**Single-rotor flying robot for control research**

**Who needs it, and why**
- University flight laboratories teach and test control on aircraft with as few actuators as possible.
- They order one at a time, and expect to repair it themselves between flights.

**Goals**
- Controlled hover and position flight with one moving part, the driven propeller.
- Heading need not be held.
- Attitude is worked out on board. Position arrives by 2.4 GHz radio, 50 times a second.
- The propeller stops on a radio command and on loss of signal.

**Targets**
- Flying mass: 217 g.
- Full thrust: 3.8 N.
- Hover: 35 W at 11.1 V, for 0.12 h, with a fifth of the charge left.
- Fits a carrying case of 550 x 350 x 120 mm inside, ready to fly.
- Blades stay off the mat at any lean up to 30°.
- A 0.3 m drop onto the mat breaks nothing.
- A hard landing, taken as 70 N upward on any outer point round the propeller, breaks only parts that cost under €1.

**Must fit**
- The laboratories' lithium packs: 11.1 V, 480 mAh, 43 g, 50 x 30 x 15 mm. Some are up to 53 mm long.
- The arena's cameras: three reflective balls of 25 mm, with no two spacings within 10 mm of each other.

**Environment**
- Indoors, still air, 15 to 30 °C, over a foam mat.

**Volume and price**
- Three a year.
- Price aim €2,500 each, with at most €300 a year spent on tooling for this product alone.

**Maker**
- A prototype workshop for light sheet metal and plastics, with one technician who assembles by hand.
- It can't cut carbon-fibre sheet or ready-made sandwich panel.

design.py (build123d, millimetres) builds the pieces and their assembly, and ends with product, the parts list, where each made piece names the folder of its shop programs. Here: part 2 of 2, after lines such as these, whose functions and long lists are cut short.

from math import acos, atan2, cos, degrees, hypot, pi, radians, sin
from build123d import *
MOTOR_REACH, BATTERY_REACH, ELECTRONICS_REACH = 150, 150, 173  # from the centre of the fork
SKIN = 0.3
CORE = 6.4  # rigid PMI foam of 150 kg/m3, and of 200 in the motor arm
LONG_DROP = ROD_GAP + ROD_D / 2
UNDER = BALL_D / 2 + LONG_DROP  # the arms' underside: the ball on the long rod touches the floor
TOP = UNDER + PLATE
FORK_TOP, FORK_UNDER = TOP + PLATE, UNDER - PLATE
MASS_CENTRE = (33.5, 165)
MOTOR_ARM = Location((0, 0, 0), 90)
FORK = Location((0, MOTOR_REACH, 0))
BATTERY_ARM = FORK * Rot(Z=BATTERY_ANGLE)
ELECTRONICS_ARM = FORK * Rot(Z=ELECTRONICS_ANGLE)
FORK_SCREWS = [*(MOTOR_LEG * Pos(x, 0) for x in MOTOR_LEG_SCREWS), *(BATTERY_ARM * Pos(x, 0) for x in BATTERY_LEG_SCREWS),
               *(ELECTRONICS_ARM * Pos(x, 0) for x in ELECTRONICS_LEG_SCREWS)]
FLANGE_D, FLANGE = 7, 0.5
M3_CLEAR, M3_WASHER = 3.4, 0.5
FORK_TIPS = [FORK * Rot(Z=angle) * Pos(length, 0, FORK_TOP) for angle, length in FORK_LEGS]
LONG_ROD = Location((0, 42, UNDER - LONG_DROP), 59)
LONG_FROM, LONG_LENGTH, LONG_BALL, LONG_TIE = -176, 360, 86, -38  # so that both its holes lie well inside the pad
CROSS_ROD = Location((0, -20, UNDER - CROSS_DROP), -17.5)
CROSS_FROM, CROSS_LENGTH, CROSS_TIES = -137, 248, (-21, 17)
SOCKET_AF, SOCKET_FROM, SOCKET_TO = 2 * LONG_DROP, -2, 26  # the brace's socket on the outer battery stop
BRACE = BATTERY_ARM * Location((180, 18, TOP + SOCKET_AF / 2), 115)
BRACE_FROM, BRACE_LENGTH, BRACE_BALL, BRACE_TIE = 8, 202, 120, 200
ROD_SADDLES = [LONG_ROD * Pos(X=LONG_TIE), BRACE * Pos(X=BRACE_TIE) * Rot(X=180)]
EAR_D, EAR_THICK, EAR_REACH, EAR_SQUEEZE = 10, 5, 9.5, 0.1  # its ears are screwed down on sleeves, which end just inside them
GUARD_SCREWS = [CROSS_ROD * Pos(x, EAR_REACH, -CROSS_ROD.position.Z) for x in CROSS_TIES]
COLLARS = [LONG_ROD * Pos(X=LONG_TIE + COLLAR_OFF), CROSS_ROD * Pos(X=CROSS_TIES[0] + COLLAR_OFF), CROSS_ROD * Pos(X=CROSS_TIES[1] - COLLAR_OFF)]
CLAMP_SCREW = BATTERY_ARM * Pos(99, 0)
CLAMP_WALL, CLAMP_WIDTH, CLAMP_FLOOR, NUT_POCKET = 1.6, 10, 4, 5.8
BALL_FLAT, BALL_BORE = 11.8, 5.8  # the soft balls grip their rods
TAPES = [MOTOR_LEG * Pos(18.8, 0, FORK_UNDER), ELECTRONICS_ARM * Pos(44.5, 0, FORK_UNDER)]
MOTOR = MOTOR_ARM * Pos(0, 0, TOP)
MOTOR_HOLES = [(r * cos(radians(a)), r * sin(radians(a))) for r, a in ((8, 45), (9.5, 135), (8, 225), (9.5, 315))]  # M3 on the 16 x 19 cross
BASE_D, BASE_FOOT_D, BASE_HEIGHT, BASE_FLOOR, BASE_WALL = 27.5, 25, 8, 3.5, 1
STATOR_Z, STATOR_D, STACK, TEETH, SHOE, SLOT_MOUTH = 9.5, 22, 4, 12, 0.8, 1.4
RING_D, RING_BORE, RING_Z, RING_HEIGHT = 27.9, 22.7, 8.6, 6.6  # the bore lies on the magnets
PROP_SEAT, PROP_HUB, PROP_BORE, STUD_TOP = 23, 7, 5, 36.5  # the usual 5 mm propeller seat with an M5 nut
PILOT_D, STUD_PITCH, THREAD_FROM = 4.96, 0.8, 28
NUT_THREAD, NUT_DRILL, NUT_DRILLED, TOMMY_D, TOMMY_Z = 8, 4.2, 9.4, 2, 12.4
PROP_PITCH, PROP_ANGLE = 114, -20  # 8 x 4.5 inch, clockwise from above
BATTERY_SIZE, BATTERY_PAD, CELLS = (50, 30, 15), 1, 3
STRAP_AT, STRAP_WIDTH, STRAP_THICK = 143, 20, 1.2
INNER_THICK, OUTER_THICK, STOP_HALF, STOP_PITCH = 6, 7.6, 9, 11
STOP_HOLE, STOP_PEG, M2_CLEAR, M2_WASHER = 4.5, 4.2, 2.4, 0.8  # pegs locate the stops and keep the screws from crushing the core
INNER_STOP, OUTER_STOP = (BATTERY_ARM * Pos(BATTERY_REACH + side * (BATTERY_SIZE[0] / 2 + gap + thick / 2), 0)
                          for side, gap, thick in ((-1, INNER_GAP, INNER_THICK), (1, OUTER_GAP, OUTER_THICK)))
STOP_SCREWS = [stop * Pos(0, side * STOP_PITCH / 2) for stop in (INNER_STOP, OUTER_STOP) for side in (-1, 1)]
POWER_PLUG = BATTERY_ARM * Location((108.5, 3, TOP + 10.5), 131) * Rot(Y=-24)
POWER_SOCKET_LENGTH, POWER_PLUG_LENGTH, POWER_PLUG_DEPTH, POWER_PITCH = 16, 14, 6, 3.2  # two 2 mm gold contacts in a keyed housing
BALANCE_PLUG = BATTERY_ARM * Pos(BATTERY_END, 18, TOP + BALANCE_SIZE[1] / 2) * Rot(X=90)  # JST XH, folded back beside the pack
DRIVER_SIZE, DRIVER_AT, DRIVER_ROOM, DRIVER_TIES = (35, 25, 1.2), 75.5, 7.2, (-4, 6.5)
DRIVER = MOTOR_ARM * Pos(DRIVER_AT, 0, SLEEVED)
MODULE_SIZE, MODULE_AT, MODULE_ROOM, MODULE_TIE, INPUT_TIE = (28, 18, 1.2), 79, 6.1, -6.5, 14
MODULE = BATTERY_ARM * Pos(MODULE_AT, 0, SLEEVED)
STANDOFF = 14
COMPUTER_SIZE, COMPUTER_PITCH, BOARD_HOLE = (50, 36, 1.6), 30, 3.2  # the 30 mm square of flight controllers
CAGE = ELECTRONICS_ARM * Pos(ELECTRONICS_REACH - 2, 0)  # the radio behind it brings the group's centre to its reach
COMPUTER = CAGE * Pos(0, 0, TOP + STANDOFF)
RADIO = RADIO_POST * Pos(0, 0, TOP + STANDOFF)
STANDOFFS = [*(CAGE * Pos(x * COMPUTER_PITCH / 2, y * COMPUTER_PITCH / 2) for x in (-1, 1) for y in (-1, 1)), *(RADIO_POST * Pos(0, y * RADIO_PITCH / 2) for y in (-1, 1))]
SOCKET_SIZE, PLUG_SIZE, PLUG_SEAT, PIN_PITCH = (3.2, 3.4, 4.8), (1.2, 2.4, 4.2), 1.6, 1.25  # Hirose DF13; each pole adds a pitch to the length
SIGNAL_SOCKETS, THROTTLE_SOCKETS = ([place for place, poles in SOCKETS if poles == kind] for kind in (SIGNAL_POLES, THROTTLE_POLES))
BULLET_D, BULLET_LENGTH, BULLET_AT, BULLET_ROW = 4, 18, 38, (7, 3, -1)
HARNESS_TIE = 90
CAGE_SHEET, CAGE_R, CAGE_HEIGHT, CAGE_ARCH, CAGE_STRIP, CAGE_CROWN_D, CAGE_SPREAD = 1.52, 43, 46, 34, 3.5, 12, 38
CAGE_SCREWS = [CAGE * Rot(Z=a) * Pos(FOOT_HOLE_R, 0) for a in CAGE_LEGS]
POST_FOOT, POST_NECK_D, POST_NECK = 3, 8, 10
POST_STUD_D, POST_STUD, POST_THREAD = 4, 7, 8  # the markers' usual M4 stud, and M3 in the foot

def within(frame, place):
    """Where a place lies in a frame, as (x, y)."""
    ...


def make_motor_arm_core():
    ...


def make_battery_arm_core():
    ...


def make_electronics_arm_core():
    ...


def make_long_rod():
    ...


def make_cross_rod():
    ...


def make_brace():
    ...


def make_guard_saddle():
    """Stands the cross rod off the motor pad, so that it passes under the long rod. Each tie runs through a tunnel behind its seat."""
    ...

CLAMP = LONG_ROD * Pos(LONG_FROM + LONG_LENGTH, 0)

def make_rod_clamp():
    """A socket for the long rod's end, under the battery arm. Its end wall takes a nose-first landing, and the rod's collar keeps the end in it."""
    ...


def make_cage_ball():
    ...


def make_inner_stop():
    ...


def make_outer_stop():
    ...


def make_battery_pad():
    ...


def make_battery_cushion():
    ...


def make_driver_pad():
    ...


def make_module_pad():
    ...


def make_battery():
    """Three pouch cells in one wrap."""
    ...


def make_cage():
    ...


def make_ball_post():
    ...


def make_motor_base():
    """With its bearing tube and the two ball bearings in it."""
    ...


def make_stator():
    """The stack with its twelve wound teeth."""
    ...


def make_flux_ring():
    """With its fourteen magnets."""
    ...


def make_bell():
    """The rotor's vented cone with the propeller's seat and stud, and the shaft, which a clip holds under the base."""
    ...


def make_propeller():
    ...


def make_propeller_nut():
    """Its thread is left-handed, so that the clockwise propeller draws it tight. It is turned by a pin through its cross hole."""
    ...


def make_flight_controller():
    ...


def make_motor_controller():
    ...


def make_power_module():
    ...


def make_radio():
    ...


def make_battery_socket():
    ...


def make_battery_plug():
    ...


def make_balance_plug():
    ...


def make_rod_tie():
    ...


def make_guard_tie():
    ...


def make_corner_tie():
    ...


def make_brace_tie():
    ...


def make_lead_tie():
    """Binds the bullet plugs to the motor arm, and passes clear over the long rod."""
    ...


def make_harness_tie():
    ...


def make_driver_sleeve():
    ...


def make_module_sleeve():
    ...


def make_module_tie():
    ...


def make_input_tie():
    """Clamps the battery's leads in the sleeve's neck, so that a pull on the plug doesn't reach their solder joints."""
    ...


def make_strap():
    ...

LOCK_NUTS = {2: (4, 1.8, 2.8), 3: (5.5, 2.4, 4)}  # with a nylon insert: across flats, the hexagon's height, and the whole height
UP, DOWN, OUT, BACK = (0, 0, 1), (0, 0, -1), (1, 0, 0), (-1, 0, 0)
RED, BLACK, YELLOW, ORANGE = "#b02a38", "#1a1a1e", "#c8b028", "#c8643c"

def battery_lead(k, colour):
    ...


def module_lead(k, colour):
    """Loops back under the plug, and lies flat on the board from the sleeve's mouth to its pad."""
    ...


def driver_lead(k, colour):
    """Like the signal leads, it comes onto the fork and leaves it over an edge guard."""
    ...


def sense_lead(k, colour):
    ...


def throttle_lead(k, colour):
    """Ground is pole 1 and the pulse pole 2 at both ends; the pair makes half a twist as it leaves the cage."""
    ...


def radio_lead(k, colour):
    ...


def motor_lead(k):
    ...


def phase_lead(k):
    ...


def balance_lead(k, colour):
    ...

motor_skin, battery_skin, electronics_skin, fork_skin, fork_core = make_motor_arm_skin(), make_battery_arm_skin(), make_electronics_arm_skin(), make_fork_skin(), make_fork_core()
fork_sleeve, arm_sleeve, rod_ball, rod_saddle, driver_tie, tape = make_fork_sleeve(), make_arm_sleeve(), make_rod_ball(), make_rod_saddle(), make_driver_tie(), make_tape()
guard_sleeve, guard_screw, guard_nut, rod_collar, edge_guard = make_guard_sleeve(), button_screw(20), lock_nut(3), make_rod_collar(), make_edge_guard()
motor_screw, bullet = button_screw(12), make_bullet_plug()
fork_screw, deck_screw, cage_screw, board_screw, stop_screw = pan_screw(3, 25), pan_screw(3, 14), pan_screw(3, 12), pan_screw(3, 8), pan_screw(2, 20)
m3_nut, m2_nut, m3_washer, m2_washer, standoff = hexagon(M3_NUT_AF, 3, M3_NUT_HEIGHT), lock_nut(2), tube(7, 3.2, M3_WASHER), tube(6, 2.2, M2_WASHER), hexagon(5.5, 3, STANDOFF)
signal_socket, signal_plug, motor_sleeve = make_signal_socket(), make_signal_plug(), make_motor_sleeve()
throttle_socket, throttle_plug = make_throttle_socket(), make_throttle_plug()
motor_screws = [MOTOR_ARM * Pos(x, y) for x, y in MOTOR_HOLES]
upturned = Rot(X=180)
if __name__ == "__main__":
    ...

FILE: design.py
    assembly = Compound(children=[
        *[FORK * Pos(Z=z + rise) * fork_skin for z in (FORK_UNDER, TOP) for rise in (0, SKIN + CORE)],  # Fork skin
        *[FORK * Pos(Z=z + SKIN) * fork_core for z in (FORK_UNDER, TOP)],  # Fork core
        *[MOTOR_ARM * Pos(Z=z) * motor_skin for z in (UNDER, TOP - SKIN)],  # Motor arm skin
        MOTOR_ARM * Pos(Z=UNDER + SKIN) * make_motor_arm_core(),  # Motor arm core-1
        *[BATTERY_ARM * Pos(Z=z) * battery_skin for z in (UNDER, TOP - SKIN)],  # Battery arm skin
        BATTERY_ARM * Pos(Z=UNDER + SKIN) * make_battery_arm_core(),  # Battery arm core-1
        *[ELECTRONICS_ARM * Pos(Z=z) * electronics_skin for z in (UNDER, TOP - SKIN)],  # Electronics arm skin
        ELECTRONICS_ARM * Pos(Z=UNDER + SKIN) * make_electronics_arm_core(),  # Electronics arm core-1
        *[place * Pos(Z=FORK_UNDER) * upturned * fork_sleeve for place in FORK_SCREWS],  # Fork sleeve
        *[place * Pos(Z=FORK_TOP + M3_WASHER) * fork_screw for place in FORK_SCREWS],  # Fork screw
        *[place * Pos(Z=FORK_TOP) * m3_washer for place in FORK_SCREWS],  # Washer
        *[place * Pos(Z=FORK_UNDER - FLANGE) * upturned * m3_nut for place in FORK_SCREWS],  # Nut
        *[place * Pos(Z=UNDER) * upturned * arm_sleeve for place in (*STANDOFFS, *CAGE_SCREWS)],  # Arm sleeve
        CLAMP_SCREW * Pos(Z=TOP) * arm_sleeve,  # Arm sleeve-11
        *[place * Pos(Z=UNDER) * upturned * motor_sleeve for place in motor_screws],  # Motor sleeve
        *[place * edge_guard for place in FORK_TIPS],  # Edge guard

        MOTOR * make_motor_base(),  # Motor base-1
        *[place * Pos(Z=UNDER - FLANGE) * upturned * motor_screw for place in motor_screws],  # Motor screw
        MOTOR * Pos(Z=STATOR_Z + STACK / 2) * make_stator(),  # Stator-1
        MOTOR * make_bell(),  # Bell-1
        MOTOR * Pos(Z=RING_Z) * make_flux_ring(),  # Flux ring-1
        Location((0, 0, TOP + PROP_SEAT), PROP_ANGLE) * make_propeller(),  # Propeller-1
        MOTOR * Location((0, 0, PROP_SEAT + PROP_HUB), -35) * make_propeller_nut(),  # Propeller nut-1

        LONG_ROD * Pos(X=LONG_FROM) * make_long_rod(),  # Long rod-1
        CROSS_ROD * Pos(X=CROSS_FROM) * make_cross_rod(),  # Cross rod-1
        BRACE * Pos(X=BRACE_FROM) * make_brace(),  # Brace-1
        *[place * Rot(Y=90) * rod_ball for place in (LONG_ROD * Pos(X=LONG_BALL), BRACE * Pos(X=BRACE_BALL))],  # Rod ball
        CLAMP * make_rod_clamp(),  # Rod clamp-1
        CLAMP_SCREW * Pos(Z=TOP + FLANGE) * deck_screw,  # Clamp screw-1
        LONG_ROD * Pos(*within(LONG_ROD, CLAMP_SCREW), LONG_DROP - CLAMP_FLOOR) * upturned * m3_nut,  # Nut-8
        *[place * Rot(Y=90) * rod_collar for place in COLLARS],  # Rod collar
        *[place * rod_saddle for place in ROD_SADDLES],  # Rod saddle
        ROD_SADDLES[0] * make_rod_tie(),  # Rod tie-1
        ROD_SADDLES[1] * make_brace_tie(),  # Brace tie-1
        CROSS_ROD * make_guard_saddle(),  # Guard saddle-1
        *[place * Pos(Z=TOP) * guard_sleeve for place in GUARD_SCREWS],  # Guard sleeve
        *[place * Pos(Z=TOP + FLANGE) * guard_screw for place in GUARD_SCREWS],  # Guard screw
        *[place * Pos(Z=UNDER - EAR_THICK - M3_WASHER) * m3_washer for place in GUARD_SCREWS],  # Guard washer
        *[place * Pos(Z=UNDER - EAR_THICK - M3_WASHER) * upturned * guard_nut for place in GUARD_SCREWS],  # Guard nut
        CROSS_ROD * Pos(X=CROSS_TIES[0]) * make_guard_tie(),  # Guard tie-1
        CROSS_ROD * Pos(X=CROSS_TIES[1]) * make_corner_tie(),  # Corner tie-1

        INNER_STOP * Pos(Z=TOP) * make_inner_stop(),  # Inner stop-1
        OUTER_STOP * Pos(Z=TOP) * make_outer_stop(),  # Outer stop-1
        *[place * Pos(Z=TOP + SOCKET_AF) * stop_screw for place in STOP_SCREWS],  # Stop screw
        *[place * Pos(Z=UNDER - M2_WASHER) * m2_washer for place in STOP_SCREWS],  # Stop washer
        *[place * Pos(Z=UNDER - M2_WASHER) * upturned * m2_nut for place in STOP_SCREWS],  # Stop nut
        BATTERY_ARM * Pos(BATTERY_REACH, 0, TOP) * make_battery_pad(),  # Battery pad-1
        INNER_STOP * Location((INNER_THICK / 2, 0, TOP + (BATTERY_PAD + SOCKET_AF) / 2), (0, 90, 0)) * make_battery_cushion(),  # Battery cushion-1
        BATTERY_ARM * Pos(BATTERY_REACH, 0, TOP + BATTERY_PAD) * make_battery(),  # Battery-1
        BATTERY_ARM * Pos(STRAP_AT, 0, TOP) * make_strap(),  # Battery strap-1
        POWER_PLUG * make_battery_socket(),  # Battery socket-1
        POWER_PLUG * Pos(X=POWER_SOCKET_LENGTH - POWER_PLUG_DEPTH) * make_battery_plug(),  # Battery plug-1
        BALANCE_PLUG * make_balance_plug(),  # Balance plug-1

        MOTOR_ARM * Pos(DRIVER_AT, 0, TOP) * make_driver_pad(),  # Controller pad-1
        DRIVER * make_motor_controller(),  # Motor controller-1
        DRIVER * make_driver_sleeve(),  # Controller sleeve-1
        *[MOTOR_ARM * Pos(DRIVER_AT + x, 0, UNDER) * driver_tie for x in DRIVER_TIES],  # Controller tie
        BATTERY_ARM * Pos(MODULE_AT, 0, TOP) * make_module_pad(),  # Module pad-1
        MODULE * make_power_module(),  # Power module-1
        MODULE * make_module_sleeve(),  # Module sleeve-1
        BATTERY_ARM * Pos(MODULE_AT + MODULE_TIE, 0, UNDER) * make_module_tie(),  # Module tie-1
        BATTERY_ARM * Pos(MODULE_AT + INPUT_TIE, 0, UNDER) * make_input_tie(),  # Input tie-1
        *[MOTOR * Pos(BULLET_AT, y, BULLET_D / 2) * bullet for y in BULLET_ROW],  # Bullet plug
        MOTOR_ARM * Pos(BULLET_AT, 0, UNDER) * make_lead_tie(),  # Lead tie-1
        ELECTRONICS_ARM * Pos(HARNESS_TIE, 0, UNDER) * make_harness_tie(),  # Harness tie-1
        *[place * tape for place in TAPES],  # Tape

        *[place * Pos(Z=TOP) * standoff for place in STANDOFFS],  # Standoff
        *[place * Pos(Z=UNDER - FLANGE) * upturned * deck_screw for place in STANDOFFS],  # Deck screw
        *[place * Pos(Z=UNDER - FLANGE) * upturned * cage_screw for place in CAGE_SCREWS],  # Cage screw
        COMPUTER * make_flight_controller(),  # Flight controller-1
        RADIO * make_radio(),  # Radio-1
        *[place * Pos(Z=TOP + STANDOFF + COMPUTER_SIZE[2]) * board_screw for place in STANDOFFS],  # Board screw
        *[place * signal_socket for place in SIGNAL_SOCKETS],  # Signal socket
        *[place * Pos(Z=PLUG_SEAT) * signal_plug for place in SIGNAL_SOCKETS],  # Signal plug
        *[place * throttle_socket for place in THROTTLE_SOCKETS],  # Throttle socket
        *[place * Pos(Z=PLUG_SEAT) * throttle_plug for place in THROTTLE_SOCKETS],  # Throttle plug
        CAGE * Pos(Z=TOP) * make_cage(),  # Cage-1
        *[place * Location((0, 0, TOP + CAGE_SHEET), 30) * m3_nut for place in CAGE_SCREWS],  # Nut
        CAGE * Pos(Z=TOP + CAGE_HEIGHT) * make_ball_post(),  # Ball post-1
        CAGE * Pos(Z=TOP + CAGE_HEIGHT - CAGE_SHEET) * upturned * board_screw,  # Post screw-1
        CAGE * Pos(Z=TOP + CAGE_HEIGHT + POST_NECK + BALL_FLAT) * make_cage_ball(),  # Cage ball-1
    ])

    def copies(name, last, first=1):
        return [f"{name}-{k}" for k in range(first, last + 1)]

    def made(name, material, finish, **more):
        return {name: {"folder": name.lower().replace(" ", "_"), "material": material, "finish": finish, **more}}

    def bought(name, what, finish, material, grams=None, **more):
        return {name: {"bought": what, "finish": finish, "material": material, **({"grams": grams} if grams else {}), **more}}

    def put(names, way, travel):
        return {"put": [names] if isinstance(names, str) else names, "from": [round(v, 4) for v in way], "travel": travel}

    def wrap(names, how="tied"):
        return {"put": [names] if isinstance(names, str) else names, "in_place": how}

    def axis_of(frame, way=OUT):
        return tuple((frame * Pos(*way)).position - frame.position)

    def sandwich(name, skins=(1, 2), core=1):
        return [f"{name} skin-{skins[0]}", f"{name} core-{core}", f"{name} skin-{skins[1]}"]

    def laid_up(group, layers, way, dowels):
        """A plate is bonded on its own sleeves or pegs, which stand in the first skin and register the core and the second skin."""
        first, *rest = layers if way == UP else layers[::-1]
        return {"group": group, "steps": [{"put": [first]}, put(dowels, [-v for v in way], 15), *(put(name, way, 20) for name in rest)]}

    def tapped(d, pitch, low, high, x=0, y=0, male=False):
        return {"male": male, "d": d, "pitch": pitch, "from": [x, y, low], "to": [x, y, high]}

    lower_fork, upper_fork = sandwich("Fork"), sandwich("Fork", (3, 4), 2)
    arms = [sandwich(name) for name in ("Motor arm", "Battery arm", "Electronics arm")]
    sockets, plugs = ([*copies(f"Signal {half}", 4), *copies(f"Throttle {half}", 2)] for half in ("socket", "plug"))
    boards = ["Flight controller-1", "Flight controller-1", "Power module-1", "Radio-1", "Flight controller-1", "Motor controller-1"]
    CARBON, HONEYCOMB, PRINTED, NYLON = "#121216 plastic", "#552a32 plastic", "black plastic", "white plastic"
    OUTRUNNER = "brushless outrunner motor 2204, 1400 rpm/V, 11.1 V 7 A, M5 left-hand stud"

    product = {
        "name": "Monospinner",
        "yearly": 3,
        "balances": True,  # it flies; on the ground it settles on its rods
        "pieces": {
            **{k: v for name in ("Fork", "Motor arm", "Battery arm", "Electronics arm")
               for k, v in (made(f"{name} skin", "aluminium 7075-T6", CARBON) | made(f"{name} core", "foam", HONEYCOMB)).items()},
            **made("Fork sleeve", "PA6", NYLON),
            **made("Arm sleeve", "PA6", NYLON),
            **made("Motor sleeve", "aluminium 6061-T6", "aluminium"),
            **bought("Long rod", "pultruded carbon-fibre tube 6 x 4, 360 long", CARBON, "carbon fibre", 8.8),
            **bought("Cross rod", "pultruded carbon-fibre tube 6 x 4, 248 long", CARBON, "carbon fibre", 6),
            **bought("Brace", "pultruded carbon-fibre tube 6 x 5, 202 long", CARBON, "carbon fibre", 2.7),
            **made("Rod clamp", "ABS", PRINTED),
            **made("Rod saddle", "ABS", PRINTED),
            **made("Guard saddle", "ABS", PRINTED),
            **made("Guard sleeve", "aluminium 6061-T6", CARBON),
            "Guard screw": {"bought": "ISO7380 M3x20", "finish": "blackened steel"},
            "Guard washer": {"bought": "ISO7089 M3", "finish": "blackened steel"},
            "Guard nut": {"bought": "ISO10511 M3", "finish": "blackened steel"},
            **made("Rod collar", "ABS", PRINTED),
            **made("Edge guard", "ABS", PRINTED),
            **made("Inner stop", "ABS", PRINTED),
            **made("Outer stop", "ABS", PRINTED),
            # The rods' markers are sold with a blind hole, which is punched through
            **bought("Rod ball", "retroreflective motion-capture marker 25 mm, soft core", "#d9cdd3 plastic", "foam", 1.4),
            **bought("Cage ball", "retroreflective motion-capture marker 25 mm, M4 insert", "#d9cdd3 plastic", "foam", 1.7, threads=[tapped(POST_STUD_D, 0.7, -BALL_FLAT, POST_STUD + 1 - BALL_FLAT)]),
            **bought("Ball post", "marker base with M4 stud and M3 foot", PRINTED, "PA6",
                     threads=[tapped(3, 0.5, 0, POST_THREAD), tapped(POST_STUD_D, 0.7, POST_NECK, POST_NECK + POST_STUD, male=True)]),
            **made("Cage", "aluminium 5052-H32", "aluminium"),
            **made("Battery pad", "rubber", "black rubber"),
            **made("Battery cushion", "foam", "black foam"),
            **made("Controller pad", "foam", "black foam"),
            **made("Module pad", "foam", "black foam"),
            **made("Flight controller", "FR4", "#1d4a2c plastic"),
            **made("Motor controller", "FR4", "#6b1f24 plastic"),
            **made("Power module", "FR4", "#d8d8d0 plastic"),
            # The motor weighs 23 g in all.
            **bought("Motor base", OUTRUNNER, "aluminium", "aluminium 6061-T6", 5.5, threads=[tapped(3, 0.5, 0, BASE_FLOOR, x, y) for x, y in MOTOR_HOLES]),
            **bought("Stator", OUTRUNNER, "copper", "copper", 8),
            **bought("Bell", OUTRUNNER, "aluminium", "aluminium 6061-T6", 3.5, threads=[tapped(PROP_BORE, STUD_PITCH, THREAD_FROM, STUD_TOP, male=True)]),
            **bought("Flux ring", OUTRUNNER, "blackened steel", "mild steel S235", 6),
            **bought("Propeller nut", "conical propeller nut, M5 left-hand", "aluminium", "aluminium 6061-T6", threads=[tapped(PROP_BORE, STUD_PITCH, 0, NUT_THREAD)]),
            "Motor screw": {"bought": "ISO7380 M3x12", "finish": "blackened steel"},
            **bought("Propeller", "propeller 8 x 4.5 inch, clockwise, 5 mm bore", "#3a3c44 plastic", "PA6-GF30", 6),
            **bought("Battery", "lithium-polymer pack 3S 11.1 V 480 mAh 25C", "#c9b414 plastic", "lithium-polymer", 43),
            **bought("Battery strap", "hook-and-loop strap 20 x 170", "black fabric", "fabric", 1.8),
            **bought("Battery socket", "keyed two-pole socket with 2 mm gold contacts, 20 A", "#d83038 plastic", "PA6", 0.8),
            **bought("Battery plug", "keyed two-pole plug with 2 mm gold contacts, 20 A", "#d83038 plastic", "PA6", 0.6),
            **bought("Balance plug", "JST XH four-pole balance plug", NYLON, "PA6", 0.3),
            **bought("Bullet plug", "2 mm bullet plug pair in shrink sleeve, 20 A", "black plastic", "brass C360", 0.5),
            **bought("Radio", "2.4 GHz serial radio module 5 V 0.5 W, with chip aerial", "#56665c plastic", "FR4", 6),
            **bought("Signal socket", "Hirose DF13 four-pole socket, 1 A", "#e4dcc8 plastic", "PA6", 0.15),
            **bought("Signal plug", "Hirose DF13 four-pole plug, 1 A", NYLON, "PA6", 0.1),
            **bought("Throttle socket", "Hirose DF13 two-pole socket, 1 A", "#e4dcc8 plastic", "PA6", 0.1),
            **bought("Throttle plug", "Hirose DF13 two-pole plug, 1 A", NYLON, "PA6", 0.06),
            **bought("Controller sleeve", "heat-shrink sleeve 40 flat", "#3c2e34 plastic", "PVC"),
            **bought("Module sleeve", "heat-shrink sleeve 25 flat", "#7c7272 plastic", "PVC"),
            **bought("Tape", "insulating tape 19", "black plastic", "PVC"),
            **{k: v for name in ("Rod", "Guard", "Corner", "Brace", "Lead", "Harness", "Controller", "Module", "Input")
               for k, v in bought(f"{name} tie", "cable tie 2.5 x 140, 80 N", "black plastic", "PA6").items()},
            **bought("Fork screw", "ISO7045 M3x25", NYLON, "PA6", 0.26),
            **bought("Clamp screw", "ISO7045 M3x14", NYLON, "PA6", 0.17),
            **bought("Deck screw", "ISO7045 M3x14", NYLON, "PA6", 0.17),
            **bought("Cage screw", "ISO7045 M3x12", NYLON, "PA6", 0.15),
            **bought("Post screw", "ISO7045 M3x8", NYLON, "PA6", 0.12),
            **bought("Board screw", "ISO7045 M3x8", NYLON, "PA6", 0.12),
            **bought("Nut", "ISO4032 M3", NYLON, "PA6", 0.05),
            "Washer": {"bought": "NYLON M3"},
            **bought("Standoff", "nylon hexagon standoff M3 x 14", "black plastic", "PA6", threads=[tapped(3, 0.5, 0, STANDOFF)]),
            "Stop screw": {"bought": "ISO7045 M2x20"},
            **bought("Stop washer", "large washer M2, 2.2 x 6 x 0.8", "zinc steel", "mild steel S235"),
            **bought("Stop nut", "nylon-insert lock nut M2", "zinc steel", "mild steel S235", threads=[tapped(2, 0.4, 0, LOCK_NUTS[2][2])]),
        },
        "bodies": {
            "frame": ["Fork skin-1"],
            "rotor": ["Bell-1", "Flux ring-1", "Propeller-1", "Propeller nut-1"],
        },
        "joins": [
            *([layers[k], layers[1], "glue"] for layers in (lower_fork, upper_fork, *arms) for k in (0, 2)),
            *([name, "Fork skin-1", "glue"] for name in copies("Fork sleeve", 7)),
            *([layers[k], fork, "glue"] for layers in arms for k, fork in ((0, lower_fork[2]), (2, upper_fork[0]))),  # epoxy, which the fork's screws squeeze
            *([name, "Motor arm skin-1", "glue"] for name in copies("Motor sleeve", 4)),
            *([name, "Electronics arm skin-1", "glue"] for name in copies("Arm sleeve", 10)),
            ["Arm sleeve-11", "Battery arm skin-2", "glue"],
            *([name, "Motor base-1", "glue"] for name in copies("Motor screw", 4)),  # threadlocker
            ["Rod ball-1", "Long rod-1", "press"],
            ["Rod ball-2", "Brace-1", "press"],
            ["Brace-1", "Outer stop-1", "glue"],
            ["Rod saddle-1", "Motor arm skin-1", "glue"],  # its pegs are potted in the core
            ["Rod saddle-2", "Electronics arm skin-2", "glue"],
            *([name, "Motor arm skin-2", "glue"] for name in copies("Guard sleeve", 2)),
            *([name, on, "glue"] for name, on in zip(copies("Rod collar", 3), ("Long rod-1", "Cross rod-1", "Cross rod-1"))),
            *([name, "Fork skin-4", "glue"] for name in copies("Edge guard", 3)),
            # The strap closes by hook and loop
            *([name, other, "tie"] for name, others in {
                "Rod tie-1": ["Long rod-1", "Rod saddle-1"], "Guard tie-1": ["Cross rod-1", "Guard saddle-1"], "Corner tie-1": ["Cross rod-1", "Guard saddle-1"],
                "Brace tie-1": ["Brace-1", "Rod saddle-2"], "Lead tie-1": ["Motor arm skin-2", "Bullet plug-1", "Bullet plug-3"],
                "Controller tie-1": ["Controller sleeve-1", "Motor arm skin-1"], "Controller tie-2": ["Controller sleeve-1", "Motor arm skin-1"],
                "Module tie-1": ["Module sleeve-1", "Battery arm skin-1"], "Input tie-1": ["Module sleeve-1", "Battery arm skin-1"],
                "Harness tie-1": ["Electronics arm skin-1"], "Battery strap-1": ["Battery-1", "Battery arm skin-1"]}.items() for other in others),
            *([name, "Fork skin-1", "glue"] for name in copies("Tape", 2)),
            ["Battery pad-1", "Battery arm skin-2", "glue"],
            ["Battery cushion-1", "Inner stop-1", "glue"],
            ["Controller pad-1", "Motor arm skin-2", "glue"],
            ["Module pad-1", "Battery arm skin-2", "glue"],
            ["Controller sleeve-1", "Motor controller-1", "crimp"],  # shrunk on by heat
            ["Module sleeve-1", "Power module-1", "crimp"],  # shrunk on by heat
            *([name, on, "solder"] for name, on in zip(sockets, boards)),
            # Plugs hold by their sprung contacts and a friction lock
            *([plug, socket, "press"] for plug, socket in zip(plugs, sockets)),
            ["Battery plug-1", "Battery socket-1", "press"],
        ],
        "joints": [{"name": "propeller", "type": "hinge", "on": "frame", "moves": "rotor", "at": [0, 0, TOP + STATOR_Z], "axis": [0, 0, -1]}],
        # 7 A and 10 A at 6.8 mN m/A; at 217 g hover takes 0.04 N m at 600 rad/s, and 770 rad/s gives 3.8 N of thrust.
        # With its wires and epoxy this build weighs about 248 g, and hovers on 0.046 N m.
        "drives": [{"joint": "propeller", "by": ["Motor base-1", "Bell-1"], "rated": 0.048, "peak": 0.068, "speed": 44000, "brake": False}],
        # The propeller's reaction spins the whole body the other way about its centre of mass, at 22 to 24 rad/s.
        "spins": {"axis": [0, 0, 1], "at": [*MASS_CENTRE, TOP]},
        # Rails and what hangs on them:
        #   11.1 V from the battery (12 A at most), 3.2 A in hover and 6.6 A at full thrust: red 20 A plug, 20 AWG pair, power module's 10 A fuse and shunt, 20 AWG pair, motor controller.
        #   The cells are charged through the balance plug; in flight the flight controller watches their voltage and lands at 10.2 V.
        #   Three phases from the controller's half bridges: 22 AWG leads, bullet plugs, stator. Their back-EMF, against a star point of resistors, stands for an encoder; there is no brake.
        #   Each bridge has its gate driver, and switches in 60 ns. The whole controller loses 1 W in hover and 1.9 W at full thrust, and reaches 39 and 52 C in its sleeve.
        #   Full throttle is 770 rad/s, at two thirds duty. By its own shunt the controller holds the winding to 10 A, and its comparator ends any pulse at 12.3 A;
        #   a blocked propeller gives no back-EMF, and the drive stops.
        #   5 V, 0.3 A, from the power module's converter, on a 1 A fuse of its own ahead of the main fuse: sense lead (5 V, ground, voltage, current) to the flight controller,
        #   and on by the radio lead (5 V, ground, two data). Both have 5 V on pole 1, ground on pole 2 and 3.3 V at most on the others, so that a swap harms nothing.
        #   3.3 V, 0.15 A, from the flight controller's regulator: processor, gyroscopes and accelerometers, magnetometer, barometer, memory card, lamps.
        #   Throttle lead (ground, pulse), with two-pole plugs of its own: flight controller to motor controller, which stops the motor when the pulses end.
        #   Stop: the radio's kill command or its loss ends the pulses; pulling the red plug cuts everything.
        # Battery, balance and motor leads belong to their units, and all wires are laid as their ends are fitted, before ties and tape
        "cables": [
            *(lead(k, colour) for lead in (battery_lead, module_lead, driver_lead) for k, colour in enumerate((RED, BLACK))),
            *(lead(k) for lead in (motor_lead, phase_lead) for k in range(3)),
            *(lead(k, colour) for lead in (sense_lead, radio_lead) for k, colour in enumerate((RED, BLACK, YELLOW, YELLOW))),
            *(throttle_lead(k, colour) for k, colour in enumerate((ORANGE, BLACK))),
            *(balance_lead(k, colour) for k, colour in enumerate((BLACK, BLACK, BLACK, RED))),
        ],
        "order": [
            {"put": lower_fork[:1]},
            put(copies("Fork sleeve", 7), DOWN, 30),
            *(put(name, UP, 30) for name in lower_fork[1:]),
            laid_up("motor arm", arms[0], UP, copies("Motor sleeve", 4)),
            laid_up("battery arm", arms[1], DOWN, ["Arm sleeve-11", "Inner stop-1", "Outer stop-1"]),
            laid_up("electronics arm", arms[2], UP, copies("Arm sleeve", 10)),
            *(put(f"@{name}", UP, 30) for name in ("motor arm", "battery arm", "electronics arm")),  # each drops on its own sleeves, which keep it from tipping
            *(put(name, UP, 20) for name in upper_fork),
            put(copies("Washer", 7), UP, 10),
            put(copies("Fork screw", 7), UP, 35),
            put(copies("Nut", 7), DOWN, 10),
            put(copies("Edge guard", 3), UP, 10),
            put(copies("Stop screw", 4), UP, 30),
            put(copies("Stop washer", 4), DOWN, 10),
            put(copies("Stop nut", 4), DOWN, 10),
            put(["Motor base-1", "Stator-1", "Bell-1", "Flux ring-1"], UP, 30),
            put(copies("Motor screw", 4), DOWN, 20),
            put(copies("Guard sleeve", 2), UP, 20),
            put(["Rod saddle-1", "Guard saddle-1"], DOWN, 20),
            put(copies("Guard screw", 2), UP, 30),
            put(copies("Guard washer", 2), DOWN, 15),
            put(copies("Guard nut", 2), DOWN, 15),
            {"group": "long rod", "steps": [{"put": ["Long rod-1"]}, put("Rod collar-1", axis_of(LONG_ROD, BACK), 155), put("Rod ball-1", axis_of(LONG_ROD), 120),
                                            put("Rod clamp-1", axis_of(LONG_ROD), 15)]},
            put("@long rod", DOWN, 30),
            put("Clamp screw-1", UP, 25),
            put("Nut-8", DOWN, 15),
            wrap("Rod tie-1"),
            {"group": "cross rod", "steps": [{"put": ["Cross rod-1"]}, put("Rod collar-2", axis_of(CROSS_ROD, BACK), 130), put("Rod collar-3", axis_of(CROSS_ROD), 110)]},
            put("@cross rod", DOWN, 20),
            wrap(["Guard tie-1", "Corner tie-1"]),
            put("Rod saddle-2", UP, 20),
            {"group": "brace", "steps": [{"put": ["Brace-1"]}, put("Rod ball-2", axis_of(BRACE), 110)]},
            put("@brace", axis_of(BRACE), 25),
            wrap("Brace tie-1"),
            put("Battery cushion-1", axis_of(INNER_STOP), 10),
            put(["Controller pad-1", "Module pad-1", "Battery pad-1"], UP, 20),
            {"group": "motor controller", "steps": [{"put": ["Motor controller-1"]}, put("Throttle socket-2", UP, 10), put("Controller sleeve-1", axis_of(DRIVER, BACK), 45)]},
            {"group": "power module", "steps": [{"put": ["Power module-1"]}, put("Signal socket-3", UP, 10), put("Module sleeve-1", axis_of(MODULE), 35)]},
            put("@motor controller", UP, 30),
            put("@power module", UP, 30),
            wrap([*copies("Controller tie", 2), "Module tie-1", "Input tie-1"]),
            *(put(name, UP, 20) for name in copies("Bullet plug", 3)),
            wrap("Lead tie-1"),
            put(copies("Deck screw", 6), DOWN, 20),
            put(copies("Standoff", 6), UP, 20),
            {"group": "flight controller", "steps": [{"put": ["Flight controller-1"]}, put([*copies("Signal socket", 2), "Throttle socket-1"], UP, 10)]},
            put("@flight controller", UP, 30),
            put(copies("Board screw", 4), UP, 15),

            {"group": "cage", "steps": [{"put": ["Cage-1"]}, put("Ball post-1", UP, 15), put("Post screw-1", DOWN, 15), put("Cage ball-1", UP, 20)]},
            put("@cage", UP, 50),
            put(copies("Cage screw", 4), DOWN, 20),
            *({"put": [name], "path": [[0, 0, 8], [round(18 * v, 2) for v in axis_of(CAGE, (0, side, 0))]]} for name, side in zip(copies("Nut", 12, 9), (1, 1, -1, -1))),
            {"group": "radio", "steps": [{"put": ["Radio-1"]}, put("Signal socket-4", UP, 10)]},
            put("@radio", axis_of(RADIO), 40),
            put(copies("Board screw", 6, 5), UP, 15),
            put(plugs, UP, 8),
            wrap("Harness tie-1"),
            wrap(copies("Tape", 2), "wound"),
            put("Battery-1", UP, 30),
            wrap("Battery strap-1", "wound"),
            put(["Battery socket-1", "Balance plug-1"], UP, 30),
            put("Battery plug-1", axis_of(POWER_PLUG), 15),
            put("Propeller-1", UP, 25),
            put("Propeller nut-1", UP, 15),
        ],
        "show": [
            {"light": True, "seconds": 0.5},
            {"move": {"propeller": 720}, "seconds": 1.5},
            {"move": {"propeller": 2880, "spin": 180}, "seconds": 1.5, "steady": True},
            {"move": {"propeller": 9000, "spin": 1080}, "seconds": 3, "steady": True},
        ],
        "spec": {"grams": 217, "volts": 11.1, "watts": 35, "run_hours": 0.12,
                 "loads": [{"on": "Propeller-1", "newtons": 3.8, "way": [0, 0, 1], "at": [0, 0, TOP + PROP_SEAT]}]},
    }
